We run a home therapy service for people relearning to use a right hand after a stroke or injury, and we build our own equipment.
We need a desk-standing hand exoskeleton that bends and stretches the index finger, middle finger and thumb.

1. Drive each finger's knuckle at least 60° and its middle joint at least 70°, separately and both ways. The end joint may follow. The thumb needs 45°. Flat hand to fist: 8 s at most.
2. Carry 0.5 kg at each fingertip and 1 kg at the thumb tip.
3. Survive the wearer's own strength: 2 N m at a knuckle, 1.2 N m at a middle joint, 0.6 N m at the thumb, and a 10 N m forearm twist, without tipping.
4. Let our control box reverse a digit before it is pushed with 12 N at a straight fingertip or 35 N at the thumb, opening or closing. A broken sensor lead must show.
5. Fit one adult hand, gloved: finger joints 21 mm wide, thumb joint 23 mm. Index joints lie 39 and 30 mm apart, middle finger 42 and 33 mm. Forearm 80 x 64 mm. The glove comes off for washing.
6. Forearm roll of at least 60° each way, set and locked by hand.
7. Stand on a client's desk within 450 x 250 mm and 230 mm high, cables aside. One therapist carries it: 4 kg at most.
8. Rooms are dry but dusty; hands sweat.
9. The control box supplies 18 V, 2 A for motors and 5 V for sensors, through one 50-way D-sub connector.
10. We build 20 a year, at no more than €9,000 each in parts and workshop hours.

Our workshop has printers, lathes, a press brake, mills, welding and a sheet laser. Local firms cast, mould, grind, coat, cut gears, and make springs and circuit boards.

# The design

**What the hand asks of the machine**

Two separate joints in each of two fingers, plus the thumb, make five driven axes. I design for 70° at the knuckle, 80° at the middle joint and 50° at the thumb, which leaves room for imperfect fit. With the middle finger straight, 5 N at 91 mm puts 0.46 N m on its knuckle. The wearer's 2 N m is 22 N at the same place. That load sizes bearings and links, not motors.

**Where the power sits, and what holds the stand down**

| Choice | Option | Result at the brief's limits |
|---|---|---|
| Drive | 10 mm gearmotor on each joint | gives 0.07 N m where 0.46 is needed |
| | Pull cables | only pull: ten cables for five two-way axes |
| | **Screws on the back of the hand, pushing links** | push and pull; 100 N at a 14 mm lever is 1.4 N m |
| Stability | Ballast | a 10 N m twist on a 250 mm wide base needs 80 N, or 8 kg |
| | **Four suction feet, 50 N each** | 100 N x 152 mm = 15 N m |
| Forearm roll | Plain sliding ring | 5 N m of tilt on 45 mm of width rubs with about 2.3 N m |
| | **Four-point ball bearing, 100 x 116 x 8** | the drag is mostly the two dust seals', about 1 N m |

The bearing leaves a 90 mm bore, 5 mm clear on each side of an 80 mm forearm. A pin in a milled sector stops the roll at ±70°, and a thumb screw clamps it.

**One drive, used five times**

The cost aim decides for one gearmotor, coupling and bearing set throughout. The motor gives 1.5 mN m at 12,800 rpm. After 64:1 that is about 70 mN m at 200 rpm. A 2 mm lead makes 6.7 mm/s. Without friction the thrust would be 2π x 70 / 2 = 220 N; I count on 100 N.

Each screw runs in two thrust bearings and two bushes. Its tang floats in a slotted coupling, so no thrust reaches the gearhead.

**Two nuts that fight each other**

In each finger the lower nut pushes short links to a yoke on the proximal shell. Its travel is 21 mm for 70°. The upper nut pushes two arches, which turn a lever on that shell. The lever presses a rocker on the middle shell, and the rocker's tail moves the end joint through a small link, by 60 to 70°. A full fist takes up to 40 mm of upper travel, or 6 s.

The arches pass 30 mm above the knuckle, so they bend it too. For 1 N at a straight middle fingertip they push with 9.8 N and put 297 N mm on the knuckle. Only 91 N mm is wanted. The lower links hold back the other 206 N mm at 17 mm, which is 12 N.

| Load | At the nut or screw | Available |
|---|---|---|
| 5 N at a straight fingertip | 60 N lower, 49 N upper | 100 N |
| 10 N at the thumb, 28 mm out, fully bent | 34 N | 100 N |
| Wearer's 22 N at a fingertip | 265 N | 590 N static, thrust bearing |

In a fist the arches slope at about 45° and lift the upper nut. At 100 N of thrust the lift is up to 110 N. The nut therefore runs on a T rib: 110 N on 41 mm² is 2.7 MPa, and the screw isn't bent. The lower nut presses against the same rail from below whenever its links push.

**Shells, hinges and the width they cost**

Side hinges put plain pins level with the finger's own joints. The proximal and distal shells are 26 mm wide outside and 23 mm inside, for a 21 mm gloved joint. The middle shell's cheeks straddle them, which makes 31.2 mm. Modules at 39 mm leave 7.8 mm between cheeks, for sensor leads and their clips.

Each arch carries 130 N at the wearer's 1.2 N m in a fist. With 15 mm of bow and a section of 8 x 2.66 mm, bending is 130 x 15 / 28.4 = 69 MPa. Grade 2 titanium yields at about 275 MPa. It is half as stiff again as aluminium, needs no coating against sweat, and doesn't disturb the magnet on the lever.

**Making twenty sets**

Six shell shapes in moulds at perhaps €5,000 each would add €1,500 a set in the first year, a sixth of the cost aim. Milling from bar needs only fixtures.

| Pieces | Material | Process and what it asks |
|---|---|---|
| Shells, rails, thumb bar | aluminium 7075 | milled, anodised; cutter radii in the vaults |
| Blocks, hand plate, bridge, thumb saddle and hanger, base, brackets | aluminium 6061 | milled; bearing and bush seats bored in line |
| Rings and retainers | aluminium 6061 | turned; bearing seats in one chucking |
| Arches, rockers, push and thumb links | titanium grade 2 | laser-cut flat, holes reamed in a jig |
| Levers, yokes, hooks, end links | titanium grade 2 | milled; forks open to the cutter |
| Screws, couplings, pins | stainless 303 | turned; pressed pins ground |
| Nuts | brass | milled, thread cut on the lathe |
| Narrow bushes | phosphor bronze | turned, pressed, reamed again |
| Wrist rest, lead clips | ABS | milled |
| Cable stay | stainless 304 | laser-cut |
| Dust seals, pad | NBR, foam | laser-cut |
| Adapter boards | FR4 | etched and soldered |

Bought parts include the gearmotors, bearings, plastic hinge bushes, suction feet, desk clamps, sensors, straps, glove, screws and connector.

**Feeling the patient's force**

Motor current includes the friction of gearhead and screw, so it can't guard a finger. Seven hook-and-loop straps hold the digits to the shells. Each has one force sensor under the digit and one on its back. The pair is a half bridge that rests at 2.5 V; a broken lead reads 0 or 5 V. The box reverses a digit's drives at 0.9 N m on the knuckle, 0.55 N m on the middle joint and 0.7 N m on the thumb.

Six linear Hall sensors mark both ends of the knuckle and thumb travel. They too rest at 2.5 V, where a plain switch with a broken lead would pass for an open one. A magnet on each lever reports the middle joint to a sensor of the same kind. The box reads these eight and the seven straps on analogue inputs with pull-downs, so a broken lead reads 0 or 5 V on any of them.

**Leads that roll with the hand**

Each motor has a small board that joins its lead and sensors to a ten-way ribbon. Five ribbons fill the 50-way connector. A stay on the wrist bridge takes the pull of the cables, and the bundle draws slack from a loop on the desk. At each knuckle the sensor leads form a free loop of 70 mm, of which full bend takes 60 mm.

**Building and servicing it**

The rear seal is glued into the outer ring before the inner ring goes in. The ring is assembled with its brackets and screwed to the base. Each finger drive is built on its rail, joined to its finger, and screwed to the hand plate as a module. The thumb module follows. The hand plate then goes onto the wrist bridge with four screws, in two rows of holes that set it to the hand's length. Straps, force sensors and leads come last. A module comes off without opening the ring, and the glove comes away when the straps are opened.

**Check against the brief**

1. Motion: met, at 70°, 80° and 50°, and about 6 s to a fist.
2. Payload: met by calculation for a straight finger and for the thumb; bent finger positions to be tested.
3. Wearer's strength: 265 N on bearings of 590 N, about 72 N at the thumb's nut for its 0.6 N m, and 15 N m against a 10 N m twist, on a smooth desk. The clamps alone hold 46 N m. To be tested. The arches' pivot screws aren't shown to hold 1.2 N m at a middle joint: 130 N at 1.5 mm puts 590 MPa on their 1.5 mm necks, and the steel yields at 500. Only a shoulder clamped with some 360 N relieves the neck, so the tightening torque must be worked out, or the neck made thicker.
4. Force limits: 0.9 N m is 10.6 N at the index tip and 9.9 N at the middle one; 0.7 N m is 30 N at the thumb strap. The force sensors' spread and drift aren't in these sums: each strap must be calibrated, and the limits lowered by the error that remains. To be tested on a dummy hand. A broken lead of a strap, limit or angle sensor shows, as 0 or 5 V. A break in a force sensor's flat tail doesn't, as the 10 kohm across it keeps the reading at 2.5 V; that resistor must move to the sensing disc.
5. Fit: widths met, with 22 mm between the bush flanges for a 21 mm finger joint and 25 mm for the thumb's 23; joint spacing met, at the brief's lengths; forearm met, 80 x 64 mm in a 90 mm bore. The finger spacing is a weak spot and misses the fit, below.
6. Roll: met, ±70°. The clamp should hold about 2 N m; beyond that the hand turns to its stop.
7. Size: met, about 370 x 210 mm, some 30 mm longer with the clamps, and under 200 mm high when rolled. Mass: met as drawn. The pieces add up to about 3.3 kg, and two clamps of 0.25 kg make it 3.8 kg. The changes still to come may bring it to 4.0 kg, which is the limit, so it must be weighed with them.
8. Dust and sweat: partly met. The anodised shells and bare titanium links resist sweat. The ring bearing has a seal on each side. With the front one alone, dust would reach it past the roll stop; the one close behind it costs some 0.5 N m more drag. The greased screws run open and need cleaning, so that part is missed. Each drive needs a cover that lets its links and sensor leads through in their whole travel, and its shape is still to be worked out.
9. Supply: met. Five motors draw 0.85 A at their rated load, and 1.2 A of the 2 A if all reach the 0.24 A to which the box must limit each.
10. Cost: not costed. Parts and workshop hours must be priced against the €9,000 before release. The common drive, flat links and milling without moulds serve it.

Trade-offs, with what must change before release:
- The 39 mm spacing spreads the fingers. The inner cheeks stand where the web of the hand is, so a hand sits slightly behind the knuckle hinges. The middle finger's outer cheek stands in a web too. The modules must be narrowed to the wearer's knuckle spacing and their shells guided round the joint axes from above, with no cheeks or shell sides between the fingers; a mock-up must show that this fits under the arches.
- There is no brake. Friction holds about 40 N at a nut, or 3.3 N at a straight fingertip, without power. The 5 N of 0.5 kg is more than that, so relay contacts in the control box close when the power drops and short each motor's windings. With 36 ohm and 8.8 mN m per ampere, 60 N then moves a nut at 0.7 mm/s at most, even without friction, and the knuckle takes about 30 s to sink through its 21 mm. How slowly it really sinks is to be tested.
- On a workshop bench too rough for suction, the base can be bolted down by its two M8 threads. Suction can leak, and a client's desk isn't ours to drill: two bought screw clamps, which open 60 mm and reach 50 mm, go with the stand and grip the desk's edge. They press on the base outside the brackets, level with the feet at the elbow end. At 300 N each they hold 2 x 300 N x 76 mm = 46 N m without any suction, on a desk top up to 40 mm thick. Where an edge can't take them, only the suction holds.
- Nothing swings the thumb across the palm.

**Knuckles off their hinges, screws in the dust**

The model that follows has neither the narrower finger modules nor the drive covers, and the bought desk clamps aren't drawn. Its release waits for the modules and the covers, and for the pivot screws, the force sensors' resistors and the costing named above. I allow 0.2 kg for both together.

design.py (build123d, millimetres) builds the pieces and their assembly, and ends with product, the parts list, where each made piece names the folder of its shop programs. Its other words: bodies: what moves as one, the first standing still; joins: how the copies of a body hold; joints: a tree, each at 0 in the pose drawn; stops: copies that meet at the end of a range; loops: pins that close a linkage; couples: gears, screws, belts and cables; cables: drawn only; order: each copy with the way it comes from, and how far; show: about six seconds of the product at work; slings: cloth or cord fast to two bodies; yearly: how many are made in a year; spec: the ratings, loads, sizes and flows of such a product; drives: what moves each axis; tools: tool points with their payload. Part 1 of 4:

FILE: design.py
"""Hand rehabilitation exoskeleton: two linkage fingers and a thumb on a forearm ring and desk stand.

x runs from the fingertips to the elbow, y from the thumb side across the hand, z up from the desk.
"""
import functools
import math

from build123d import *


# ---------------------------------------------------------------- threads and fits
PITCH = {1.6: 0.35, 2: 0.4, 2.5: 0.45, 3: 0.5, 4: 0.7, 5: 0.8, 6: 1, 8: 1.25}  # ISO metric coarse
CLEAR = {1.6: 1.8, 2: 2.2, 2.5: 2.7, 3: 3.4, 5: 5.5, 6: 6.6}  # ISO 273 clearance holes
SUNK_HEAD = 2.24  # ISO 10642 head diameter over thread diameter
PLAY = 0.1  # side play of links and shells
LEAD_IN, RELIEF_W = 0.3, 0.9
PIN_D, HINGE_D = 2.5, 3  # link pins and hinge pins, ground
PRESS, RUN = 0.02, 0.03  # a hole that grips a pin is reamed this much under, one that runs on it this much over
PIN_GRIP, PIN_RUN = PIN_D - PRESS, PIN_D + RUN
HINGE_GRIP, HINGE_RUN = HINGE_D - PRESS, HINGE_D + RUN
JOURNAL_D = HINGE_D - RUN  # pivot screws, trunnions and the lead screws' ends
FLUSH_HEAD, FLUSH_LAND = 0.6, 0.1  # a flush pin's countersunk head is this much wider than its shank, and stops the press
HINGE_BUSH_OD, HINGE_FLANGE_D, HINGE_FLANGE_T, LEVER_BUSH_OD = 4.5, 7.5, 0.5, 4  # dry plastic bushes in H7 seats: no finger pin runs on aluminium
ARCH_SEAT_D, ROCKER_SEAT_D, THUMB_BUSH_OD, BUSH_LEAD_IN = 4, 3.5, 3.5, 0.2  # these narrow eyes have bronze bushes: pressed, reamed again in place and greased

# ---------------------------------------------------------------- stand
BASE_L, BASE_W, BASE_T = 150, 210, 17  # its top over the desk
BASE_FRONT = 29
PAW_D, PAW_SEAT, PAW_H, PAW_PROUD, PAW_INSET = 50, 54, 8, 1, 29  # the rubber feet are suction cups, sunk in the underside and pressed flat
PAW_HUB, PAW_SKIRT, PAW_STUD = 16, 4, 5
BASE_POCKET, BASE_FLOOR = (-67, 44, -44, 44, 10), 4  # x0, x1, y0, y1, r
BENCH_HOLES = ((60, -32), (60, 32))  # M8 from below, to bolt it to a bench that is too rough for the feet
RING_Y, RING_Z = 9, 92  # the forearm axis
RING_FRONT, RING_W, RING_D = 72, 45, 140
RING_FLAT = 66  # axis to the flats that the brackets bear on
RING_BORE, MOUTH_R, RETAINER_MOUTH_R = 90, 2, 0.5  # the bore is rounded at both ends
RING_RELIEF_D, RING_SHOULDER_D, RING_SHOULDER_W = 118, 112, 3
SLEEVE_D = 104
RING_BEARING_D, RING_BEARING_OD, RING_BEARING_B = 100, 116, 8  # four-point thin section bearing
RING_BEARING_PITCH, RING_BEARING_BALL, RING_BEARING_N = 108, 4, 49
RING_NIP = 0.03  # both seats are turned this much shorter than the measured bearing: the retainers spring over its races and clamp them
RING_SEAT_L = RING_BEARING_B - RING_NIP
RETAINER_T, RETAINER_PCD = 3, 130
RETAINER_ANGLES = (45, 135, 225, 315)
SEAL_D, SEAL_T, SEAL_GRIP = 120, 0.5, 0.1
INNER_RETAINER_D, INNER_RETAINER_T, INNER_PCD, BRIDGE_PCD = 105, 3.5, 95.5, 95
BRIDGE_ANGLES = (25, 55, 125, 155)
INNER_ANGLES = (190, 270, 350)
ROLL = 70  # each way
STOP_X, STOP_D, STOP_FLOOR_R, STOP_DEPTH = 39, 5, 47.5, 9.5  # stop pin and its sector
BRACKET_FRONT, BRACKET_L, BRACKET_H, BRACKET_T, BRACKET_TOP, BRACKET_EDGE = 73, 92, 104, 18, 28, 0.8
TRUNNION_X, TRUNNION_SPAN, BRACKET_COUNTERBORE = 92, 36, 9.5  # screw above, dowel below
SOLE_SCREWS, SOLE_DOWELS = (6, 56), (19, 43)  # from the bracket's front
SOLE_COUNTERBORE = (11, 9.5)
SOLE_DOWEL_D, RING_DOWEL_D, DOWEL_SLIP = 4, 5, 0.02  # ISO 2338 m6
CLAMP_L, CLAMP_HEAD, CLAMP_DISC, CLAMP_H, CLAMP_COLLAR = 35, 24, 5, 15, 12  # DIN 464 M6 with a brass tip

# ---------------------------------------------------------------- hand plate
PLATE_Z, PLATE_T = 141, 3  # its top face
PLATE_FRONT, PLATE_REAR, PLATE_NEAR, PLATE_FAR = -77.5, 14, -17, 60
WING_EDGE, WING_ROOT, WING_STEP = -42.5, -24, 0.4
PLATE_PLAN = ((PLATE_FRONT, PLATE_NEAR, 2), (-54, PLATE_NEAR - 1, 6), (-33, WING_EDGE, 14), (PLATE_REAR, WING_EDGE, 4), (PLATE_REAR, PLATE_FAR, 4), (PLATE_FRONT, PLATE_FAR, 2))  # corners (x, y, r)
BRIDGE_W, BRIDGE_FRONT, BRIDGE_FLANGE, BRIDGE_ARC = 52, -36, 6, 72
BRIDGE_ROW = 20.5  # two rows of holes, to set the plate to the length of the hand
BRIDGE_HOLES = (-30, -24, -18, -12, -6)
BRIDGE_SCREWS = BRIDGE_HOLES[0], BRIDGE_HOLES[2]  # their tips stand 4 proud of the plate
BRIDGE_EYES = (39, 23)  # a plain hole near each edge of its arm
WING_SCREWS = ((-22, -30), (2.5, -30))
PLATE_EDGE = 0.8
CUFF_X, WRIST_STRAP_X, WRIST_STRAP_W, WRIST_STRAP_T = 38, 16, 20, 0.8
WRIST_W, WRIST_H, WRIST_R = 59, 36, 15  # gloved, and centred on the forearm axis
REST_W, REST_NOSE, REST_SLOPE_X, REST_BEND_R = 34, (-52, -46, -40), (-58, 8), 30  # the back of the hand slopes down to the wrist
REST_SCREWS, REST_SCREW_L = (-4, 28), 12
PAD_T, PAD_W, PAD_FRONT, PAD_HEAD_L = 2, 36, -72, 8  # it leaves the screws under the plate free
PALM_TOP, WRIST_TOP = PLATE_Z - 2 * PLATE_T - PAD_T, RING_Z + WRIST_H / 2
REST_SLOPE = math.atan2(PALM_TOP - WRIST_TOP, REST_SLOPE_X[1] - REST_SLOPE_X[0])

# ---------------------------------------------------------------- screw drives
SCREW_D, SCREW_ROOT, SCREW_LEAD = 5, 3.8, 2  # square thread, right hand
NUT_BORE, NUT_ROOT, BACKLASH = 4, 5.2, 0.05
SPAN, THUMB_SPAN = 70.5, 26.5  # between the blocks
RUN_OUT = 1.5
BEARING_D, BEARING_OD, BEARING_B, BEARING_WASHER = 3, 8, 3.5, 1  # F3-8M thrust ball bearing at each end of a screw
BEARING_PROUD = 1.5  # the rear one's turning washer stands out of the motor block
BUSH_OD, BUSH_L = 4.5, 3  # a wrapped bush behind each thrust bearing carries the journal
SHIM_D, SHIM_T = 4, 0.2  # picked by depth gauge from 0.05 to 0.35 before the front block goes on, for 0.03 of end play
SHAFT_D, SHAFT_FLAT = 2, 0.7  # gearhead shaft; axis to flat
COUPLING_D, COUPLING_L, COUPLING_X, SET_SCREW_X = 5.5, 4.8, 5.3, 3.3
TANG_T, TANG_SLOT, TANG_L, TANG_GAP = 1.6, 1.7, 1.8, 0.2  # the screw's tang floats in the coupling's slot: no thrust or run-out reaches the gearhead
MOTOR_D, MOTOR_L, GEARHEAD_L, ENCODER_L = 10, 52, 19, 10
NOSE_D, NOSE_PITCH, NOSE_L = 7, 0.5, 2.6  # the gearhead's M7 x 0.5 nose
BLOCK_L, BLOCK_H, BLOCK_W, BLOCK_R = 13, 12, 14, 0.8
BLOCK_SEAT, SEAT_PLAY, RAIL_LIP = 0.5, 0.04, 2  # the motor blocks are keyed into rail and thumb bar, whose shoulders take the thrust
RAIL_W, RAIL_T, GUIDE_W, GUIDE_DEPTH = 11, 5, 3.2, 1
TEE_W, TEE_NECK, TEE_H, TEE_GAP, TEE_REAR = 8.8, 4, 1.9, 1, -3
GUIDE_PLAY = 0.05
CHANNEL_W = RAIL_W + SEAT_PLAY  # the upper block slips over the rail
LOWER_Z = PLATE_Z + BLOCK_H / 2
RAIL_Z = LOWER_Z + (BLOCK_H + RAIL_T) / 2
UPPER_Z = RAIL_Z + (BLOCK_H + RAIL_T) / 2
SIDE_SCREWS_X, SIDE_SCREW_DROP, CHEEK_DROP = (5, 10), 4.2, 6.2  # drops below the rail's middle
FOOT_W, FOOT_T, FOOT_SCREWS_X, FOOT_SCREW_Y = 25, 1.5, (3, 10), 10.5
FRONT_L, FRONT_SCREW_Y, FRONT_SCREW_X, RAIL_SEAT = 7, 3.5, 2, 0.8
UPPER_NUT_L, UPPER_NUT_W, PUSH_NUT_L, NUT_TOP, OIL_HOLE_D = 9, 12, 7, 5, 1.5
NUT_SOLE = BLOCK_H / 2 - GUIDE_PLAY
KEEPER_L = 3  # M2 pan heads keep the thin links on their trunnions
MAGNET_D, MAGNET_T, MAGNET_Y = 2, 1, 4  # in the push nut's sole

# ---------------------------------------------------------------- fingers: points are (x, z) from the piece's own pivot
MCP = (-88, 125.5)
FINGERS = {  # y of the module, lengths of the proximal and middle shells, knuckle angle as drawn
    "Index": dict(y=0, proximal=39, middle=30, bend=0),
    "Middle": dict(y=39, proximal=42, middle=33, bend=10),
}
MCP_RANGE, PIP_RANGE = 70, 80
FINGER_LINE = 5.5  # the outer two axes over the knuckle axis
WALL, SHELL_W, SHELL_TOP, SHELL_R, LUG_R = 1.5, 26, 11, 8, 5
SHELL_HALF, VAULT_R, DISTAL_VAULT_R = SHELL_W / 2, 5.7, 4.2  # the vaults leave flat seats for the bushes' flanges
CHEEK_T = 2.5  # the outer lugs, which grip the hinge pins
MIDDLE_HALF, MIDDLE_VAULT_R = SHELL_HALF + PLAY + CHEEK_T, 4.3
DISTAL_L, DISTAL_TOP, DISTAL_SKIRT, DISTAL_R, DISTAL_NOSE_R = 25, 9.5, 8, 6, 7
RIDGE_W, RIDGE_TOP, YOKE_SEAT = 5, 19.5, 17.5
LINK_W, FORK_W, SLOT_W, FORK_DIP = 6, 10.4, 3, 0.4
PLATE_LINK_T, THIN_LINK_T = 2.66, 1.9  # stock sheet
LEVER_PIVOT = (7, 14.5)  # from the middle joint
LEVER_HUB, LEVER_TIP = (6, 7), (-20.5, 23)
POST = (-19.5, 24)  # from the middle joint
ROCKER_TOP = (LEVER_PIVOT[0] + LEVER_TIP[0] - POST[0], LEVER_PIVOT[1] + LEVER_TIP[1] - POST[1])
ROCKER_TAIL = (7, -7)
ROCKER_EYES = ((0, 0), ROCKER_TOP, ROCKER_TAIL)
DISTAL_PIN = (-9, 12.5)
END_LINK_H, END_LINK_RISE, END_LINK_SLOT = 4.6, 3.8, 12.5
LEVER_FORK, LEVER_SLOT, LEVER_TAPER = 3.4, 9, (-11, -4)
HUB_W, HUB_D = 15.4, 6  # between the arches
ARCH_CHORD, ARCH_RISE, ARCH_H, ARCH_END = 92, 15, 8, 6
PUSH_CHORD, PUSH_RISE, PUSH_H = 38.5, 3, 5.2
PUSH_PIN, YOKE_PIN, YOKE_SCREW_X = (4.5, 17.5), (3, 6), -4.5
TIE_L = RAIL_W + 2 * (PLAY + THIN_LINK_T)  # over a pair of thin links
BAR_X, BAR_T, BAR_HALF = (-7.3, -1.7), 3.5, MIDDLE_HALF
NOTCH_Y, NOTCH_DEPTH = (7.3, 11.1), 1.8  # the arches dip into the cross bar at full bend
STUD, STUD_D, STUD_H, LINK_PIN_HEAD = (-10, 4), 5, 3.5, 1.2
KNUCKLE_SCREW = (-72.5, 12)
PIVOT_HEAD_D, PIVOT_HEAD_T, PIVOT_SHOULDER, PIVOT_THREAD, SAW_W = 4.5, 1.2, 3, 3.5, 0.8
LOOP_W, LOOP_T, LOOP_H, CLOTH = 8, 0.6, 22, 0.8
LOOP_X = (22, -17.5, -16)  # from the middle, middle and end joint
LOOP_SLOT_L, LOOP_SLOT_W, LOOP_BAR = 9.6, 1.6, 2.7  # each strap runs up one slot, over a bar of the shell's roof and down another
LOOP_LAP_T, LOOP_LAP_H = 1, 4  # its ends lap under the digit, hooks on loops

# Side views, anticlockwise round circles (x, z, r); a negative r is a hollow.
EYE_R, KNUCKLE_R, BUSHED_EYE_R = 2.8, 3.1, 3.9
PROXIMAL_REAR = ((0, 0, BUSHED_EYE_R), (*YOKE_PIN, KNUCKLE_R), (1.5, 13, -3), (BAR_X[1], YOKE_SEAT), (BAR_X[0], YOKE_SEAT), (BAR_X[0], RIDGE_TOP))
LEVER_STOP = (13.3, 16.6, 1)  # the floor of the lever's fork lands on it 3 degrees past straight
LEVER_HEEL = (4.4, 12, 1)  # and on this 1.5 degrees past the full bend, before lever and rocker come into line
PROXIMAL_FRONT = ((17, 16.5, -2.5), LEVER_STOP, (*LEVER_PIVOT, EYE_R), LEVER_HEEL, (0.8, 7.2, -2), (0, 0, LUG_R))  # from the middle joint
MIDDLE_REAR = ((0, 0, LUG_R), (-6.5, 7.2, -2.2), (*POST, 3.7))
MIDDLE_FRONT = ((2.5, 7, -2), (0, 0, LUG_R))  # from the end joint
MIDDLE_SECTION = ((MIDDLE_HALF, -LUG_R - 1), (MIDDLE_HALF, 7.5, 6), (FORK_W / 2, 16.5, 10), (FORK_W / 2, POST[1] + 5))  # corners (y, z, r)
DISTAL_SIDE = ((DISTAL_NOSE_R - DISTAL_L, DISTAL_NOSE_R - DISTAL_SKIRT, DISTAL_NOSE_R), (0, 0, LUG_R), (-2.2, 6.8, -2), (*DISTAL_PIN, EYE_R), (-18, 19, -8), (1 - DISTAL_L, DISTAL_TOP + 0.2))
HOOK_BACK = ((0, 0, KNUCKLE_R), (3.5, 4, 7.3), (12.5, 7.5, -2))
HOOK_THROAT = ((7.2, 17.5, 3.3), (5.6, 11.2, 1.8), (*YOKE_PIN, -3.3))  # the yoke lands in it 3 degrees past straight
YOKE_ARM = ((*YOKE_PIN, 3), (4.5, 15.5, -6.2), (YOKE_SCREW_X, 23, 3), (4, 16.5, 12.3))
YOKE_EAR = ((BAR_X[1], YOKE_SEAT), (-0.8, 15.5, -2), (*PUSH_PIN, EYE_R), (BAR_X[1], YOKE_SEAT + BAR_T))
LEVER_SIDE = ((0, 0, EYE_R), (*LEVER_HUB, HUB_D / 2), (7, 11.6, 1.2), (3.5, 23, -10), (-23.5, 4, 22.4), (*LEVER_TIP, 3.2), (-21, 1.5, -17.6))
ROCKER_SIDE = ((0, 0, 3.2), (0.3, -6.5, -3), (*ROCKER_TAIL, 2.6), (8, 4, 4), (*ROCKER_TOP, 3), (6, 6.5, 9.4))
ROCKER_WINDOW = ((4.8, 6, 1.7), (7, 5.4, 1.7))

# ---------------------------------------------------------------- thumb: its own frame, x along the bar, y along the hinge
THUMB_AT, THUMB_YAW, THUMB_PITCH, THUMB_ROLL = (-54, -39, 80), 13, 35, 105
THUMB = Pos(*THUMB_AT) * Rot(0, 0, THUMB_YAW) * Rot(0, -THUMB_PITCH, 0) * Rot(THUMB_ROLL, 0, 0)
THUMB_RANGE = 50
BAR_Z, BAR_TOP, BAR_FRONT, BAR_REAR = 5, 8, -3, 60
THUMB_LUG_T = 4.5
THUMB_W = 28  # 25 inside, for a gloved thumb joint of 23
THUMB_HALF = THUMB_W / 2 + PLAY + THUMB_LUG_T
THUMB_AXIS_Z = BAR_TOP + BLOCK_H / 2
THUMB_BLOCK_X, THUMB_BLOCK_SCREW, THUMB_FRONT_SCREW = 30, (4, 5.2), (-1.3, 3.5)
THUMB_FRONT_TOP = 5
THUMB_LOOP_X = -23
THUMB_SHELL_L, THUMB_TOP, THUMB_SKIRT, THUMB_R = 33, 4.5, 8, 4
THUMB_EAR = (-11, 10)
THUMB_STOP = (-5.2, 7.2, 1.2)  # a heel that lands on the bar 7 degrees past straight
THUMB_SIDE = ((6 - THUMB_SHELL_L, -0.5, 6), (0.5, 3.9 - THUMB_SKIRT, 3.9), (0.5, -1, 3.9), (-3.4, 3.9, -2), THUMB_STOP, (*THUMB_EAR, 3), (-17.5, THUMB_TOP + 3, -3), (2 - THUMB_SHELL_L, THUMB_TOP))
BAR_SIDE = ((0, 0, 5.5), (8.5, BAR_Z - 3, -3), (BAR_REAR, BAR_Z), (BAR_REAR, BAR_TOP), (BAR_FRONT, BAR_TOP))
DOG_D, DOG_RUN, DOG_HEAD_D, DOG_HEAD_T = 2.42, 2.5, 5.5, 1.5  # the hinge screws
THUMB_CHORD, THUMB_RISE, THUMB_LINK_H = 27.8, 3.5, 3.4
SADDLE_X, SADDLE_T, SADDLE_SIDE, SADDLE_SKIRT, SADDLE_R = 38, 3, 14, 18, 8
SADDLE_ROOF_SCREWS, SADDLE_SIDE_SCREWS = (47, 56), ((46, -13), (55, -11.5))
HANGER_X, HANGER_Y, HANGER_FLANGE, HANGER_T = (-35, -14), (-29, -20), (-27, 7, -35), 6
HANGER_LUG_X, HANGER_LUG_T = -7, 3  # a lug of its flange carries the wing's edge
HANGER_AT = (HANGER_X[0], HANGER_Y[1], PLATE_Z - PLATE_T)

# ---------------------------------------------------------------- adapters
BOARD_L, BOARD_W, BOARD_T, BOARD_R = 28, 15, 1, 1
SENSOR_PADS_X, FORCE_PADS_X, SENSOR_PADS_Y = 10, 16, 5.8
SENSOR_EDGES, FORCE_EDGES = (1, -1), (-1, 1)  # the board's edges, along its y, whose pads go to ways 7 and 8, and to ways 9 and 10
RIBBON_WAYS, RIBBON_PITCH, RIBBON_X = 10, 1.27, 23
SOCKET_L, SOCKET_W, SOCKET_H, SOCKET_X = 5.6, 9.1, 2, 3.5  # Hirose FH12-12S
TAPE_X, TAPE_T, TAPE_ROOM = (7, 29), 0.4, 1.6
LEAD_W, LEAD_CORES = 6.5, 6  # two contacts a core
ADAPTERS = (  # the lead's end of the board, the way to its ribbon, its face
    ((9, -39, 150.5), (17, -12, -5), (-0.4, -0.6, 0.7)),  # index, lower screw
    ((13, -40, 160), (28, -8, 1), (0, 0.5, 1)),  # index, upper screw
    ((63, 3, 172), (-0.05, -1, -0.1), (0, 0, 1)),  # middle, lower screw
    ((64, -1, 177), (-0.05, -1, -0.1), (0, 0, 1)),  # middle, upper screw
    ((32, -46, 70), (10, -6, 24), (-0.3, -1, 0)),  # thumb
)
GATHER_AT, GATHER_SLOPE = (-83, 62), 34  # where the five ribbons gather, from the forearm axis
GATHER_D, GATHER_L, BUNDLE_D, WRAP_PITCH, WRAP_MOUTH_D, WRAP_PROUD = 16, 16, 12, 22, 14.4, 3
# The stay tows the harness by the two upper ribbons, 31 before the tape. The tape hangs free, and swings outward as it comes down to the base.
TIE_AT, TIE_SLOPE, GATHER_SWING = (-54, 73), 18, 75
STAY_T, STAY_ANGLES, STAY_ROOT_R, STAY_NECK_R, STAY_TIP_R = 1.9, (135, 145), 3, 5.5, 4.5
TIE_W, TIE_T, TIE_HEAD = 3.6, 1.2, (6.4, 6.2, 4)
PLUG_AT, PLUG_L, PLUG_W, PLUG_H, PLUG_NECK, PLUG_ENTRY = (200, -185, 0), 42, 67, 18, 20, 10
PLUG_SHELL = (6, 52.8, 11.1)  # D-sub shell D
FORCE_D, FORCE_T = 7.6, 0.5  # FSR UX 400 on a backing disc
CLIP_W, CLIP_T, CLIP_GROOVE, CLIP_REACH = 5, 3.5, (2.4, 2), 3.6  # the groove squeezes a finger's seven leads by 0.2; screw to groove
YOKE_CLIP, YOKE_CLIP_SLOPE, PLATE_CLIP = YOKE_ARM[2][:2], 20, (-50, 17.5)  # their screws, either side of the knuckle's loop
# Each push nut's magnet passes 0.6 over two linear Hall sensors in milled notches. Its field falls from 35 mT to nothing between 1.3 and 1.8 off
# its axis, so a sensor passes 4 mT 1.65 ahead of it within 0.1, one degree past the joint's range, and stays above that as far as the hard stop.
HALL_W, HALL_T, HALL_NOTCH, HALL_LEAD, OVERRUN = 2, 0.9, (2.4, 1, 0.4), 1.65, 1  # notch: width, depth, chip to its round end's centre
# The arch nut's place depends on two joints, so the middle joint is read at its lever, by a bar magnet over a linear Hall sensor. A slot in the lever's
# cheek keys the magnet level at the middle of the lever's 83 degrees: the field runs one way through the range, and peaks well beyond both ends.
ANGLE_MAGNET, ANGLE_SLOT_W, ANGLE_SEAT, ANGLE_CLOCK = (4, 3, 2), 3.175, 0.5, 42
ANGLE_SENSOR_Y = (FORK_W + ANGLE_MAGNET[2]) / 2 - ANGLE_SEAT


# ================================================================ outlines and features
def belt(*circles):
    """The outline that runs anticlockwise round circles (x, y, r); a negative r is a hollow, none a corner."""
    circles = [(*c, 0)[:3] for c in circles]
    runs = []
    for (ax, ay, ar), (bx, by, br) in zip(circles, circles[1:] + circles[:1]):
        way = math.atan2(by - ay, bx - ax) - math.asin((br - ar) / math.hypot(bx - ax, by - ay))
        out = Vector(math.sin(way), -math.cos(way))
        runs.append((Vector(ax, ay) + out * ar, Vector(bx, by) + out * br, Vector(math.cos(way), math.sin(way))))
    with BuildSketch() as outline:
        with BuildLine():
            for (start, end, way), (onward, _, _) in zip(runs, runs[1:] + runs[:1]):
                Line(start, end)
                if (onward - end).length > 1e-6:
                    TangentArc(end, onward, tangent=way)
        make_face()
    return outline.sketch


def rounded(*corners):
    """An anticlockwise polygon whose corners (x, y, r) are rounded."""
    spots, circles = [Vector(*c[:2]) for c in corners], []
    for k, corner in enumerate(corners):
        come, go = (spots[k] - spots[k - 1]).normalized(), (spots[(k + 1) % len(spots)] - spots[k]).normalized()
        turn, r = math.atan2(come.cross(go).Z, come.dot(go)), (*corner, 0)[2]
        centre = spots[k] + (go - come).normalized() * (r / math.cos(turn / 2))
        circles.append((centre.X, centre.Y, math.copysign(r, turn)))
    return belt(*circles)


def box(u0, u1, v0, v1, r=0):
    return rounded((u0, v0, r), (u1, v0, r), (u1, v1, r), (u0, v1, r))


def mirrored(*half):
    """A section from its right half, given from the bottom up."""
    return rounded(*half, *((-c[0], *c[1:]) for c in reversed(half)))


def hood(half, low, top, r):
    return mirrored((half, low), (half, top, r))


def disc(u, v, d):
    with BuildSketch() as outline:
        with Locations((u, v)):
            Circle(d / 2)
    return outline.sketch


def bow(chord, rise, height, end_d):
    """A curved link from the origin to (chord, 0), with round ends."""
    def flank(side):  # the arc that touches both ends
        crest, r = rise + side * height / 2, side * end_d / 2
        centre = ((crest - r) ** 2 - chord ** 2 / 4) / (2 * (crest - r))
        out = Vector(-chord / 2, -centre).normalized() * r
        return (out.X, out.Y), (chord / 2, crest), (chord - out.X, out.Y)

    back, belly = flank(1), flank(-1)
    with BuildSketch() as outline:
        with BuildLine():
            ThreePointArc(*back)
            ThreePointArc(*belly)
            ThreePointArc(back[0], (-end_d / 2, 0), belly[0])
            ThreePointArc(back[2], (chord + end_d / 2, 0), belly[2])
        make_face()
    return outline.sketch


def sector(r0, r1, middle, half):
    """Part of a ring; angles are from the first axis."""
    def arc(r):
        return [polar(r, middle + side * half) for side in (-1, 0, 1)]

    with BuildSketch() as outline:
        with BuildLine():
            ThreePointArc(*arc(r0))
            ThreePointArc(*arc(r1))
            Line(arc(r0)[0], arc(r1)[0])
            Line(arc(r0)[2], arc(r1)[2])
        make_face()
    return outline.sketch


def polar(r, angle):
    return r * math.cos(math.radians(angle)), r * math.sin(math.radians(angle))


def across(side_view, y0, y1=None, mode=Mode.ADD):
    """Extrudes an (x, z) outline from y0 to y1, or y0 wide about the middle."""
    y0, y1 = (-y0 / 2, y0 / 2) if y1 is None else sorted((y0, y1))
    extrude(Plane.XZ.offset(-y0) * side_view, amount=y1 - y0, dir=(0, 1, 0), mode=mode)


def along(end_view, x0, x1, mode=Mode.ADD):
    extrude(Plane.YZ.offset(x0) * end_view, amount=x1 - x0, dir=(1, 0, 0), mode=mode)


def upright(plan, z0, z1, mode=Mode.ADD):
    extrude(Plane.XY.offset(z0) * plan, amount=z1 - z0, dir=(0, 0, 1), mode=mode)


def turned(*profile, mode=Mode.ADD):
    """Revolves corners (x, diameter, and a radius if rounded) about the x axis."""
    revolve(rounded(*((x, d / 2, *r) for x, d, *r in profile)), axis=Axis.X, mode=mode)


X, Y, Z = Vector(1, 0, 0), Vector(0, 1, 0), Vector(0, 0, 1)
FROM_MOUTH = (Align.CENTER, Align.CENTER, Align.MIN)


def hole(at, way, d, depth, mouth=0):
    """A hole from a face; mouth is the diameter of a 90 degree countersink."""
    with Locations(Plane(at, z_dir=way)):
        Cylinder(d / 2, depth, align=FROM_MOUTH, mode=Mode.SUBTRACT)
        if mouth:
            Cone(mouth / 2, d / 2, (mouth - d) / 2, align=FROM_MOUTH, mode=Mode.SUBTRACT)


def tapped(at, way, d, engaged):
    """A blind thread with room for the screw's tip and the tap's."""
    hole(at, way, d, engaged + 1.6 * PITCH[d])
    hole(at, way, d - PITCH[d], engaged + 3.2 * PITCH[d])


def sunk(at, way, d, depth):
    hole(at, way, CLEAR[d], depth, mouth=SUNK_HEAD * d)


def cross_hole(x, z, d, width=40):
    hole((x, -width / 2, z), Y, d, width)


def flush_seat(x, z, d, *faces):
    """A hole that grips flush pins of diameter d, countersunk in the faces at these y."""
    cross_hole(x, z, d - PRESS)
    for y in faces:
        hole((x, y, z), -math.copysign(1, y) * Y, d - PRESS, WALL, mouth=d + FLUSH_HEAD + 2 * FLUSH_LAND)


def strap_slots(x, roof, bar=LOOP_BAR):
    for side in (-1, 1):
        y, run = side * (bar + LOOP_SLOT_W) / 2, (LOOP_SLOT_L - LOOP_SLOT_W) / 2
        upright(belt((x - run, y, LOOP_SLOT_W / 2), (x + run, y, LOOP_SLOT_W / 2)), roof - 2 * WALL, roof, Mode.SUBTRACT)


def hall_notch(x, y, edge):
    """The plan of a sensor's notch at (x, y), open to the edge for its lead."""
    width, _, beyond = HALL_NOTCH
    out = math.copysign(1, edge - y)
    return belt((x, y - out * beyond, width / 2), (x, edge, width / 2))


def switch_places(pivot, pin, chord, z, travel):
    """The x of the open and the shut limit sensor of a push nut whose links turn a pin about a pivot."""
    pins = [Vector(*pivot) + Vector(*pin).rotate(Axis.Z, angle) for angle in (-OVERRUN, travel + OVERRUN)]
    return [round(p.X + math.sqrt(chord ** 2 - (z - p.Y) ** 2) + lead, 1) for p, lead in zip(pins, (HALL_LEAD, -HALL_LEAD))]


HALL_X = switch_places(MCP, PUSH_PIN, PUSH_CHORD, LOWER_Z, MCP_RANGE)
THUMB_HALL_X = switch_places((0, 0), THUMB_EAR, THUMB_CHORD, THUMB_AXIS_Z, THUMB_RANGE)


# ================================================================ stand
BRACKET_Y = RING_FLAT + BRACKET_T / 2
BASE_X = BASE_FRONT + BASE_L / 2
PAWS = [(u * (BASE_L / 2 - PAW_INSET), v * (BASE_W / 2 - PAW_INSET)) for u in (-1, 1) for v in (-1, 1)]


def make_base():
    """Its feet hold 50 N each: 9 N m forward, against 3.6 N m of all three payloads, and 15 N m sideways, against a twist of 10 N m."""
    with BuildPart() as base:
        upright(box(-BASE_L / 2, BASE_L / 2, -BASE_W / 2, BASE_W / 2, 1), PAW_PROUD, BASE_T)
        chamfer(base.edges().group_by(Axis.Z)[-1], 1)
        for at in PAWS:
            hole((*at, PAW_PROUD), Z, PAW_SEAT, PAW_H - PAW_PROUD)
            tapped((*at, PAW_H), Z, 4, PAW_STUD)
        upright(box(*BASE_POCKET), PAW_PROUD, BASE_T - BASE_FLOOR, Mode.SUBTRACT)
        for at in BENCH_HOLES:
            tapped((*at, PAW_PROUD), Z, 8, 9)
        for side in (-1, 1):
            for x in SOLE_SCREWS:  # ISO 4762 M6
                at = (BRACKET_FRONT + x - BASE_X, side * BRACKET_Y, PAW_PROUD)
                hole(at, Z, CLEAR[6], BASE_T)
                hole(at, Z, *SOLE_COUNTERBORE)
        for x in SOLE_DOWELS:  # under the near bracket only: the ring places the far one
            hole((BRACKET_FRONT + x - BASE_X, -BRACKET_Y, 0), Z, SOLE_DOWEL_D - PRESS, BASE_T)
    return base.part


def bracket(side):
    """side is the way along y that its outer face looks; the origin is the front of its sole."""
    face, x, z = side * BRACKET_T / 2, TRUNNION_X - BRACKET_FRONT, RING_Z - BASE_T
    with BuildPart() as part:
        across(rounded((0, 0, 1), (BRACKET_L, 0, 1), (BRACKET_TOP, BRACKET_H, 10), (0, BRACKET_H, 10)), BRACKET_T)
        chamfer(part.faces().sort_by(Axis.Y)[-(side > 0)].edges(), BRACKET_EDGE)
        hole((x, face, z + TRUNNION_SPAN / 2), -side * Y, CLEAR[5], BRACKET_T)
        hole((x, face, z + TRUNNION_SPAN / 2), -side * Y, BRACKET_COUNTERBORE, BRACKET_T / 2)
        cross_hole(x, z - TRUNNION_SPAN / 2, RING_DOWEL_D + DOWEL_SLIP)
        if side > 0:
            cross_hole(x, z, CLEAR[6])  # for the clamp screw
        for at in SOLE_SCREWS:
            tapped((at, 0, 0), Z, 6, 13.5)
        for at in SOLE_DOWELS if side < 0 else ():
            hole((at, 0, 0), Z, SOLE_DOWEL_D + DOWEL_SLIP, 8)
    return part.part


def make_near_bracket():
    return bracket(-1)


def make_far_bracket():
    return bracket(1)


def make_outer_ring():
    shoulder, x = RING_BEARING_B + RING_SHOULDER_W, TRUNNION_X - RING_FRONT
    with BuildPart() as ring:
        turned((0, RING_BEARING_OD + 1), (0.5, RING_BEARING_OD), (RING_SEAT_L, RING_BEARING_OD), (RING_SEAT_L, RING_SHOULDER_D),
               (shoulder, RING_SHOULDER_D), (shoulder, RING_RELIEF_D), (RING_W - 1, RING_RELIEF_D), (RING_W, RING_RELIEF_D + 2),
               (RING_W, RING_D - 2), (RING_W - 1, RING_D), (0, RING_D))
        along(box(-RING_FLAT, RING_FLAT, -RING_D, RING_D), 0, RING_W, Mode.INTERSECT)
        for side in (-1, 1):
            hole((x, side * RING_FLAT, TRUNNION_SPAN / 2), -side * Y, 5, 14)  # M5
            hole((x, side * RING_FLAT, -TRUNNION_SPAN / 2), -side * Y, RING_DOWEL_D - PRESS, 6.5)
        hole((x, RING_FLAT, 0), -Y, 6, 10)  # M6 for the clamp screw
        hole((STOP_X, -RING_FLAT, 0), Y, STOP_D - PRESS, 10)
        for angle in RETAINER_ANGLES:
            tapped((0, *polar(RETAINER_PCD / 2, angle)), X, 3, 5)
    return ring.part


def make_inner_ring():
    half = ROLL + math.degrees(math.asin(STOP_D / SLEEVE_D)) + 0.2
    with BuildPart() as ring:
        turned((0, RING_BORE), (RING_W, RING_BORE, MOUTH_R), (RING_W, SLEEVE_D), (RING_SEAT_L, SLEEVE_D),
               (RING_SEAT_L, RING_BEARING_D), (0.5, RING_BEARING_D), (0, RING_BEARING_D - 1))
        along(sector(STOP_FLOOR_R, SLEEVE_D, 180, half), RING_W - STOP_DEPTH, RING_W, Mode.SUBTRACT)
        for angle in BRIDGE_ANGLES:
            tapped((0, *polar(BRIDGE_PCD / 2, angle)), X, 2.5, 4.5)
        for angle in INNER_ANGLES:
            tapped((0, *polar(INNER_PCD / 2, angle)), X, 2, 4.5)
    return ring.part


def make_outer_retainer():
    with BuildPart() as ring:
        turned((0, SEAL_D), (SEAL_T, SEAL_D), (SEAL_T, RING_SHOULDER_D), (RETAINER_T, RING_SHOULDER_D), (RETAINER_T, RING_D), (0.5, RING_D), (0, RING_D - 1))
        for angle in RETAINER_ANGLES:
            hole((0, *polar(RETAINER_PCD / 2, angle)), X, CLEAR[3], RETAINER_T)
    return ring.part


def make_inner_retainer():
    with BuildPart() as ring:
        turned((0, RING_BORE, RETAINER_MOUTH_R), (INNER_RETAINER_T, RING_BORE), (INNER_RETAINER_T, INNER_RETAINER_D), (0, INNER_RETAINER_D))
        for angle in BRIDGE_ANGLES:
            hole((0, *polar(BRIDGE_PCD / 2, angle)), X, CLEAR[2.5], INNER_RETAINER_T)
        for angle in INNER_ANGLES:
            sunk((0, *polar(INNER_PCD / 2, angle)), X, 2, INNER_RETAINER_T)
    return ring.part


def make_dust_seal():
    with BuildPart() as seal:
        upright(disc(0, 0, SEAL_D - 0.4), 0, SEAL_T)
        hole((0, 0, 0), Z, INNER_RETAINER_D - SEAL_GRIP, SEAL_T)  # its lip wipes the inner retainer with about 0.5 N m
    return seal.part


def make_rear_seal():
    """It lies on the outer ring's shoulder behind the bearing, and its lip wipes the inner ring with another 0.5 N m."""
    with BuildPart() as seal:
        upright(disc(0, 0, RING_RELIEF_D - 0.4), 0, SEAL_T)
        hole((0, 0, 0), Z, SLEEVE_D - SEAL_GRIP, SEAL_T)
    return seal.part


BRIDGE_REAR = RING_FRONT - INNER_RETAINER_T
STAY_SCREWS = [polar((RING_BORE + INNER_RETAINER_D) / 4, angle) for angle in STAY_ANGLES]
REST_SCREW_HEADS = [(x, PLATE_Z - PLATE_T * (x < PLATE_REAR)) for x in REST_SCREWS]


def make_wrist_bridge():
    """The origin is on the forearm axis, at x = 0 of the product."""
    top, under, flange = PLATE_Z - RING_Z, PLATE_Z - RING_Z - 2 * PLATE_T, BRIDGE_REAR - BRIDGE_FLANGE
    with BuildPart() as bridge:
        along(sector(RING_BORE / 2, INNER_RETAINER_D / 2, 90, BRIDGE_ARC), flange, BRIDGE_REAR)
        fillet([edge for edges in bridge.edges().filter_by(Axis.X).group_by(Axis.Z)[:2] for edge in edges], 2)
        along(box(-RING_D, RING_D, top, RING_D), flange, BRIDGE_REAR, Mode.SUBTRACT)
        across(rounded((BRIDGE_FRONT, under), (BRIDGE_REAR, under), (BRIDGE_REAR, top), (PLATE_REAR, top), (PLATE_REAR, top - PLATE_T), (BRIDGE_FRONT, top - PLATE_T)), BRIDGE_W)
        for angle in BRIDGE_ANGLES:
            hole((flange, *polar(BRIDGE_PCD / 2, angle)), X, CLEAR[2.5], BRIDGE_FLANGE)
        for at in STAY_SCREWS:
            hole((flange, *at), X, 2.5, BRIDGE_FLANGE)  # M2.5
        for side in (-1, 1):
            hole((BRIDGE_EYES[0], side * BRIDGE_EYES[1], under), Z, CLEAR[2.5], 2 * PLATE_T)
            for x in BRIDGE_SCREWS:
                sunk((x, side * BRIDGE_ROW, under), Z, 2.5, PLATE_T)
        for x, z in REST_SCREW_HEADS:
            sunk((x, 0, z - RING_Z), -Z, 3, 2 * PLATE_T)
    return bridge.part


def make_wrist_rest():
    """A wedge under the bridge that holds the wrist on the forearm axis, bent back 20 degrees. Its nose bears on the hand plate."""
    (front, rear), (nose, shoulder, foot), top, sole = REST_SLOPE_X, REST_NOSE, PALM_TOP + PAD_T, WRIST_TOP + PAD_T
    with BuildPart() as rest:
        across(rounded((nose, top - (nose - front) * math.tan(REST_SLOPE), 1), (rear, sole, REST_BEND_R), (CUFF_X, sole, 3), (CUFF_X, top),
                       (foot, top, 6), (shoulder, top + PLATE_T), (nose, top + PLATE_T)), REST_W)
        for x, z in REST_SCREW_HEADS:
            tapped((x, 0, top), -Z, 3, REST_SCREW_L - (z - top))
    return rest.part


TIE_PLAN = Pos(*TIE_AT) * Rot(0, 0, TIE_SLOPE)  # across the forearm: x runs up the ribbons
TIE_DROP = RIBBON_PITCH + STAY_TIP_R


def make_cable_stay():
    """The origin is on the forearm axis, on its rear face."""
    tip, root = (TIE_PLAN * Pos(0, -TIE_DROP)).position, polar(INNER_RETAINER_D / 2, sum(STAY_ANGLES) / 2)
    with BuildPart() as stay:
        along(belt(*((*at, STAY_ROOT_R) for at in STAY_SCREWS)), -STAY_T, 0)
        along(belt((*root, STAY_NECK_R), (tip.X, tip.Y, STAY_TIP_R)), -STAY_T, 0)
        along(TIE_PLAN * box(-TIE_W / 2 - 0.5, TIE_W / 2 + 0.5, -TIE_DROP - TIE_T - 0.5, -TIE_DROP + 0.5, 0.5), -STAY_T, 0, Mode.SUBTRACT)
        for at in STAY_SCREWS:
            hole((0, *at), -X, CLEAR[2.5], STAY_T)
    return stay.part


# ================================================================ hand plate
FRONT_X = -SPAN - FRONT_L


def make_hand_plate():
    """The origin is on its top face, under the front of the index finger's motor block."""
    with BuildPart() as plate:
        upright(rounded(*PLATE_PLAN), -PLATE_T, 0)
        chamfer(plate.edges().group_by(Axis.Z)[-1], PLATE_EDGE)
        upright(box(PLATE_FRONT, PLATE_REAR, WING_EDGE, WING_ROOT), -WING_STEP, 0, Mode.SUBTRACT)
        for at in WING_SCREWS:
            sunk((*at, -WING_STEP), -Z, 2, PLATE_T)
        for side in (-1, 1):
            for x in BRIDGE_HOLES:
                hole((x, RING_Y + side * BRIDGE_ROW, 0), -Z, 2.5, PLATE_T)  # M2.5
            for finger in FINGERS.values():
                for x in FOOT_SCREWS_X:
                    hole((x, finger["y"] + side * FOOT_SCREW_Y, 0), -Z, 2, PLATE_T)  # M2
                hole((FRONT_X + FRONT_SCREW_X, finger["y"] + side * FRONT_SCREW_Y, 0), -Z, CLEAR[2], PLATE_T)
                hole((KNUCKLE_SCREW[0], finger["y"] + side * KNUCKLE_SCREW[1], 0), -Z, CLEAR[2], PLATE_T)
        for finger in FINGERS.values():
            hole((PLATE_CLIP[0], finger["y"] + PLATE_CLIP[1], 0), -Z, 2, PLATE_T)  # M2
    return plate.part


def pad_plan(rear):
    """A band across the knuckles and a strip along the wrist rest."""
    near, far, neck, half = PLATE_NEAR - RING_Y, PLATE_FAR - RING_Y, PAD_FRONT + PAD_HEAD_L, PAD_W / 2
    return rounded((PAD_FRONT, near, 3), (neck, near, 3), (neck, -half, 1), (rear, -half, 3), (rear, half, 3), (neck, half, 1), (neck, far, 3), (PAD_FRONT, far, 3))


def make_pad():
    (front, rear), mitre, r = REST_SLOPE_X, PAD_T * math.tan(REST_SLOPE / 2), REST_BEND_R
    with BuildPart() as pad:
        upright(pad_plan(CUFF_X), WRIST_TOP, PALM_TOP + PAD_T)
        across(rounded((PAD_FRONT, PALM_TOP), (front - mitre, PALM_TOP, r), (rear - mitre, WRIST_TOP, r + PAD_T), (CUFF_X, WRIST_TOP), (CUFF_X, WRIST_TOP + PAD_T),
                       (rear, WRIST_TOP + PAD_T, r), (front, PALM_TOP + PAD_T, r + PAD_T), (PAD_FRONT, PALM_TOP + PAD_T)), 2 * PLATE_FAR, mode=Mode.INTERSECT)
    return pad.part


def make_lead_clip():
    """Its groove runs along x and presses the leads onto what it is screwed to; the origin is under its screw."""
    width, depth = CLIP_GROOVE
    with BuildPart() as clip:
        upright(box(-CLIP_W / 2, CLIP_W / 2, -CLIP_REACH - CLIP_W / 2, CLIP_W / 2, 1), 0, CLIP_T)
        along(box(-CLIP_REACH - width / 2, -CLIP_REACH + width / 2, 0, depth), -CLIP_W, CLIP_W, Mode.SUBTRACT)
        hole((0, 0, 0), Z, CLEAR[2], CLIP_T)
    return clip.part


# ================================================================ screw drives: origins on the screw's axis, at the motor block's front
def bearing_seat(x, z, way, depth=BEARING_B):
    """Seats for a thrust bearing and its bush, H7."""
    hole((x, 0, z), way, BEARING_OD, depth, mouth=BEARING_OD + 2 * LEAD_IN)
    hole((x, 0, z), way, BUSH_OD, FRONT_L)


def motor_bores():
    bearing_seat(0, 0, X, BEARING_B - BEARING_PROUD)
    hole((BLOCK_L, 0, 0), -X, NOSE_D - NOSE_PITCH, BLOCK_L + BEARING_PROUD - BEARING_B - BUSH_L)
    hole((BLOCK_L, 0, 0), -X, NOSE_D, NOSE_L + 1)


def make_upper_block():
    rail = RAIL_Z - UPPER_Z
    with BuildPart() as block:
        along(hood(BLOCK_W / 2, rail - CHEEK_DROP, BLOCK_H / 2, BLOCK_R), 0, BLOCK_L)
        along(box(-CHANNEL_W / 2, CHANNEL_W / 2, rail - CHEEK_DROP, -BLOCK_H / 2 - BLOCK_SEAT), 0, BLOCK_L, Mode.SUBTRACT)
        motor_bores()
        for x in SIDE_SCREWS_X:
            for z in (rail, rail - SIDE_SCREW_DROP):
                cross_hole(x, z, CLEAR[1.6])
    return block.part


def make_lower_block():
    sole = -BLOCK_H / 2
    with BuildPart() as block:
        along(mirrored((FOOT_W / 2, sole), (FOOT_W / 2, sole + FOOT_T), (RAIL_W / 2, sole + FOOT_T), (RAIL_W / 2, BLOCK_H / 2 + BLOCK_SEAT)), 0, BLOCK_L)
        motor_bores()
        for side in (-1, 1):
            for x in SIDE_SCREWS_X:
                tapped((x, side * RAIL_W / 2, RAIL_Z - SIDE_SCREW_DROP - LOWER_Z), -side * Y, 1.6, 2.5)
            for x in FOOT_SCREWS_X:
                hole((x, side * FOOT_SCREW_Y, sole), Z, CLEAR[2], FOOT_T)
    return block.part


def make_rail():
    front, rear, top = -SPAN - RAIL_SEAT, BLOCK_L + RAIL_LIP, RAIL_T / 2
    with BuildPart() as rail:
        along(box(-RAIL_W / 2, RAIL_W / 2, -top, top), front, rear)
        upright(box(-SPAN, TEE_REAR, -TEE_NECK / 2, TEE_NECK / 2), top, top + TEE_GAP)
        upright(box(-SPAN, TEE_REAR, -TEE_W / 2, TEE_W / 2, 1), top + TEE_GAP, top + TEE_H)
        along(box(-GUIDE_W / 2, GUIDE_W / 2, -top, GUIDE_DEPTH - top), front, rear, Mode.SUBTRACT)
        for x in HALL_X:
            upright(hall_notch(x, MAGNET_Y, RAIL_W / 2), -top, HALL_NOTCH[1] - top, Mode.SUBTRACT)
        for side in (-1, 1):
            across(box(-SEAT_PLAY, BLOCK_L, *sorted((side * top, side * (top - BLOCK_SEAT)))), RAIL_W, mode=Mode.SUBTRACT)
            tapped((front, side * FRONT_SCREW_Y, 0), X, 2, 3.8)
            for x in SIDE_SCREWS_X:
                tapped((x, side * RAIL_W / 2, 0), -side * Y, 1.6, 2.5)
    return rail.part


def make_front_block():
    """The origin is on its rear face, level with the middle of the rail."""
    half = BLOCK_H + RAIL_T / 2
    with BuildPart() as block:
        along(hood(RAIL_W / 2, -half, half, BLOCK_R), -FRONT_L, 0)
        across(box(-RAIL_SEAT, 0, -RAIL_T / 2 - SEAT_PLAY, RAIL_T / 2), RAIL_W, mode=Mode.SUBTRACT)  # its upper shoulder takes the arch nut's lift
        for side in (-1, 1):
            bearing_seat(0, side * (UPPER_Z - RAIL_Z), -X)
            hole((0, side * FRONT_SCREW_Y, 0), -X, CLEAR[2], FRONT_L)
            tapped((FRONT_SCREW_X - FRONT_L, side * FRONT_SCREW_Y, -half), Z, 2, 4)
    return block.part


@functools.cache
def groove_turn(d0, d1, width):
    with BuildPart() as turn:
        with BuildLine():
            path = Helix(SCREW_LEAD, SCREW_LEAD, d0 / 2)
        sweep(Plane.XZ * box(d0 / 2, d1 / 2, -width / 2, width / 2), path, is_frenet=True)
    return turn.part


def square_thread(turn, leads):
    """Cuts a groove that passes the +y side at whole leads from the origin."""
    with Locations([Plane.YZ.offset(SCREW_LEAD * k) for k in leads]):
        add(turn, mode=Mode.SUBTRACT)

def lead_screw(span):
    neck, end, flank = SCREW_ROOT - 0.1, COUPLING_X + TANG_L - TANG_GAP, (SCREW_D - SCREW_ROOT + 0.1) / 2
    tip, rear, turn = -span - BEARING_B - BUSH_L - LEAD_IN, -BEARING_PROUD, groove_turn(SCREW_ROOT, SCREW_D + 0.4, SCREW_LEAD / 2)
    with BuildPart() as screw:
        turned((tip, 0), (end, 0), (end, JOURNAL_D - 2 * LEAD_IN), (end - LEAD_IN, JOURNAL_D), (rear, JOURNAL_D), (rear, neck), (rear + flank - RUN_OUT, neck), (rear - RUN_OUT, SCREW_D),
               (RUN_OUT - span, SCREW_D), (RUN_OUT - span - flank, neck), (SHIM_T - span, neck), (SHIM_T - span, JOURNAL_D), (tip + LEAD_IN, JOURNAL_D), (tip, JOURNAL_D - 2 * LEAD_IN))
        square_thread(turn, range(-math.ceil(span / SCREW_LEAD), 0))
        for side in (-1, 1):
            along(box(*sorted((side * TANG_T / 2, side * SCREW_D)), -SCREW_D, SCREW_D), end - TANG_L, end, Mode.SUBTRACT)
    return screw.part


def make_finger_screw():
    return lead_screw(SPAN)


def make_thumb_screw():
    return lead_screw(THUMB_SPAN)


def make_coupling():
    with BuildPart() as coupling:
        turned((0, SHAFT_D), (COUPLING_L, SHAFT_D), (COUPLING_L, COUPLING_D - 0.4), (COUPLING_L - 0.2, COUPLING_D), (0.2, COUPLING_D), (0, COUPLING_D - 0.4))
        along(box(-TANG_SLOT / 2, TANG_SLOT / 2, -COUPLING_D, COUPLING_D), 0, TANG_L, Mode.SUBTRACT)
        hole((SET_SCREW_X, 0, 0), Y, 1.6, COUPLING_D)  # M1.6
    return coupling.part


def nut_body(length, width, *tongue):
    """tongue, if it has one: the corners of its right half, from the bottom up to the sole."""
    along(mirrored(*tongue, (width / 2, -NUT_SOLE), (width / 2, NUT_TOP)), -length / 2, length / 2)
    hole((-length / 2, 0, 0), X, NUT_BORE, length)
    square_thread(groove_turn(NUT_BORE - 0.4, NUT_ROOT, SCREW_LEAD / 2 + BACKLASH), range(-3, 3))


TEE_SLOT_W, TEE_MOUTH = TEE_W + 2 * PLAY, TEE_NECK + 2 * PLAY
TEE_SLOT_Z = (TEE_GAP - GUIDE_PLAY - BLOCK_H / 2, TEE_H + 2 * PLAY - BLOCK_H / 2)


def make_arch_nut():
    with BuildPart() as nut:
        across(disc(0, 0, HUB_D - 1), HUB_W)
        nut_body(UPPER_NUT_L, UPPER_NUT_W)
        for section in (box(-TEE_MOUTH / 2, TEE_MOUTH / 2, -NUT_SOLE, TEE_SLOT_Z[1]), box(-TEE_SLOT_W / 2, TEE_SLOT_W / 2, *TEE_SLOT_Z)):
            along(section, -UPPER_NUT_L / 2, UPPER_NUT_L / 2, Mode.SUBTRACT)
        hole((0, 0, NUT_TOP), -Z, OIL_HOLE_D, NUT_TOP)
        for side in (-1, 1):
            tapped((0, side * HUB_W / 2, 0), -side * Y, 2, PIVOT_THREAD)
    return nut.part


def make_push_nut():
    half = GUIDE_W / 2 - GUIDE_PLAY
    with BuildPart() as nut:
        across(disc(0, 0, JOURNAL_D), TIE_L + 2 * PLAY)
        nut_body(PUSH_NUT_L, RAIL_W, (half, 0.2 - NUT_SOLE - GUIDE_DEPTH), (half, -NUT_SOLE))
        hole((0, -MAGNET_Y, -NUT_SOLE), Z, MAGNET_D + 0.05, MAGNET_T)
        for side in (-1, 1):
            tapped((0, side * (TIE_L / 2 + PLAY), 0), -side * Y, 2, KEEPER_L)
    return nut.part


# ================================================================ finger shells
def proximal_shell(length):
    """The origin is on the knuckle axis."""
    top = FINGER_LINE + SHELL_TOP
    with BuildPart() as shell:
        along(hood(SHELL_HALF, -LUG_R, top, SHELL_R), -length - LUG_R, 2 * LUG_R)
        along(box(-RIDGE_W / 2, RIDGE_W / 2, top - 1, 2 * top), -length, 2 * LUG_R)
        across(belt(*PROXIMAL_REAR, *((x - length, z + FINGER_LINE, r) for x, z, r in PROXIMAL_FRONT)), SHELL_W, mode=Mode.INTERSECT)
        along(hood(SHELL_HALF - WALL, -2 * LUG_R, top - WALL, VAULT_R), -2 * length, length, Mode.SUBTRACT)
        cross_hole(0, 0, HINGE_BUSH_OD)
        cross_hole(-length, FINGER_LINE, HINGE_BUSH_OD)
        cross_hole(*YOKE_PIN, HINGE_GRIP)
        cross_hole(LEVER_PIVOT[0] - length, LEVER_PIVOT[1] + FINGER_LINE, LEVER_BUSH_OD)
        hole((STUD[0], -SHELL_HALF, STUD[1]), Y, HINGE_GRIP, WALL)
        strap_slots(LOOP_X[0] - length, top, RIDGE_W + 2 * PLAY)
        upright(hall_notch(LEVER_PIVOT[0] - length, ANGLE_SENSOR_Y, SHELL_HALF), top - ANGLE_SEAT, top, Mode.SUBTRACT)
        sunk((YOKE_SCREW_X, 0, top - WALL), Z, 2, 2 * WALL)
    return shell.part


def middle_shell(length):
    """The origin is on the middle joint's axis."""
    with BuildPart() as shell:
        along(mirrored(*MIDDLE_SECTION), -length - 2 * LUG_R, 2 * LUG_R)
        across(belt(*MIDDLE_REAR, *((x - length, z, r) for x, z, r in MIDDLE_FRONT)), 2 * MIDDLE_HALF, mode=Mode.INTERSECT)
        along(hood(MIDDLE_HALF - CHEEK_T, -2 * LUG_R, SHELL_TOP - WALL, MIDDLE_VAULT_R), -2 * length, length, Mode.SUBTRACT)
        along(box(-LINK_W / 2 - PLAY, LINK_W / 2 + PLAY, SHELL_TOP - FORK_DIP, 2 * POST[1]), -2 * length, length, Mode.SUBTRACT)
        strap_slots(LOOP_X[1], SHELL_TOP)
        for x in (0, -length):
            flush_seat(x, 0, HINGE_D, -MIDDLE_HALF, MIDDLE_HALF)
        cross_hole(*POST, PIN_GRIP)
    return shell.part


def make_index_proximal_shell():
    return proximal_shell(FINGERS["Index"]["proximal"])


def make_middle_proximal_shell():
    return proximal_shell(FINGERS["Middle"]["proximal"])


def make_index_middle_shell():
    return middle_shell(FINGERS["Index"]["middle"])


def make_middle_middle_shell():
    return middle_shell(FINGERS["Middle"]["middle"])


def make_distal_shell():
    """The origin is on the end joint's axis."""
    with BuildPart() as shell:
        along(hood(SHELL_HALF, -DISTAL_SKIRT, DISTAL_TOP, DISTAL_R), -DISTAL_L - 1, LUG_R)
        along(box(-FORK_W / 2, FORK_W / 2, DISTAL_TOP - 1, 2 * DISTAL_TOP), -DISTAL_L - 1, 0)
        across(belt(*DISTAL_SIDE), SHELL_W, mode=Mode.INTERSECT)
        along(hood(SHELL_HALF - WALL, -2 * DISTAL_SKIRT, DISTAL_TOP - WALL, DISTAL_VAULT_R), -2 * DISTAL_L, DISTAL_L, Mode.SUBTRACT)
        along(box(-LINK_W / 2 - PLAY, LINK_W / 2 + PLAY, DISTAL_TOP - FORK_DIP, 2 * DISTAL_TOP), -2 * DISTAL_L, DISTAL_L, Mode.SUBTRACT)
        strap_slots(LOOP_X[2], DISTAL_TOP)
        cross_hole(0, 0, HINGE_BUSH_OD)
        cross_hole(*DISTAL_PIN, PIN_GRIP)
    return shell.part


# ================================================================ finger links
def make_knuckle_hook():
    """Two hooks on a strap that lies under the plate; the origin is on the knuckle axis."""
    under, edge = PLATE_Z - PLATE_T - MCP[1], PLATE_FRONT - MCP[0]
    rear, inner = KNUCKLE_SCREW[0] - MCP[0] + 3, SHELL_HALF + PLAY
    with BuildPart() as hook:
        across(belt(*HOOK_BACK, (rear, under - PLATE_T), (rear, under), (edge, under), *HOOK_THROAT), 2 * BAR_HALF)
        across(rounded((-5, -5), (rear, -5), (rear, under - PLATE_T), (edge - 0.8, under - PLATE_T), (edge - 0.8, under), (rear, under), (rear, 25), (-5, 25)), 2 * inner, mode=Mode.SUBTRACT)
        flush_seat(0, 0, HINGE_D, -BAR_HALF, BAR_HALF)
        for side in (-1, 1):
            hole((KNUCKLE_SCREW[0] - MCP[0], side * KNUCKLE_SCREW[1], under), -Z, 2, PLATE_T)  # M2
            sunk((FRONT_X + FRONT_SCREW_X - MCP[0], side * FRONT_SCREW_Y, under - PLATE_T), Z, 2, PLATE_T)
    return hook.part
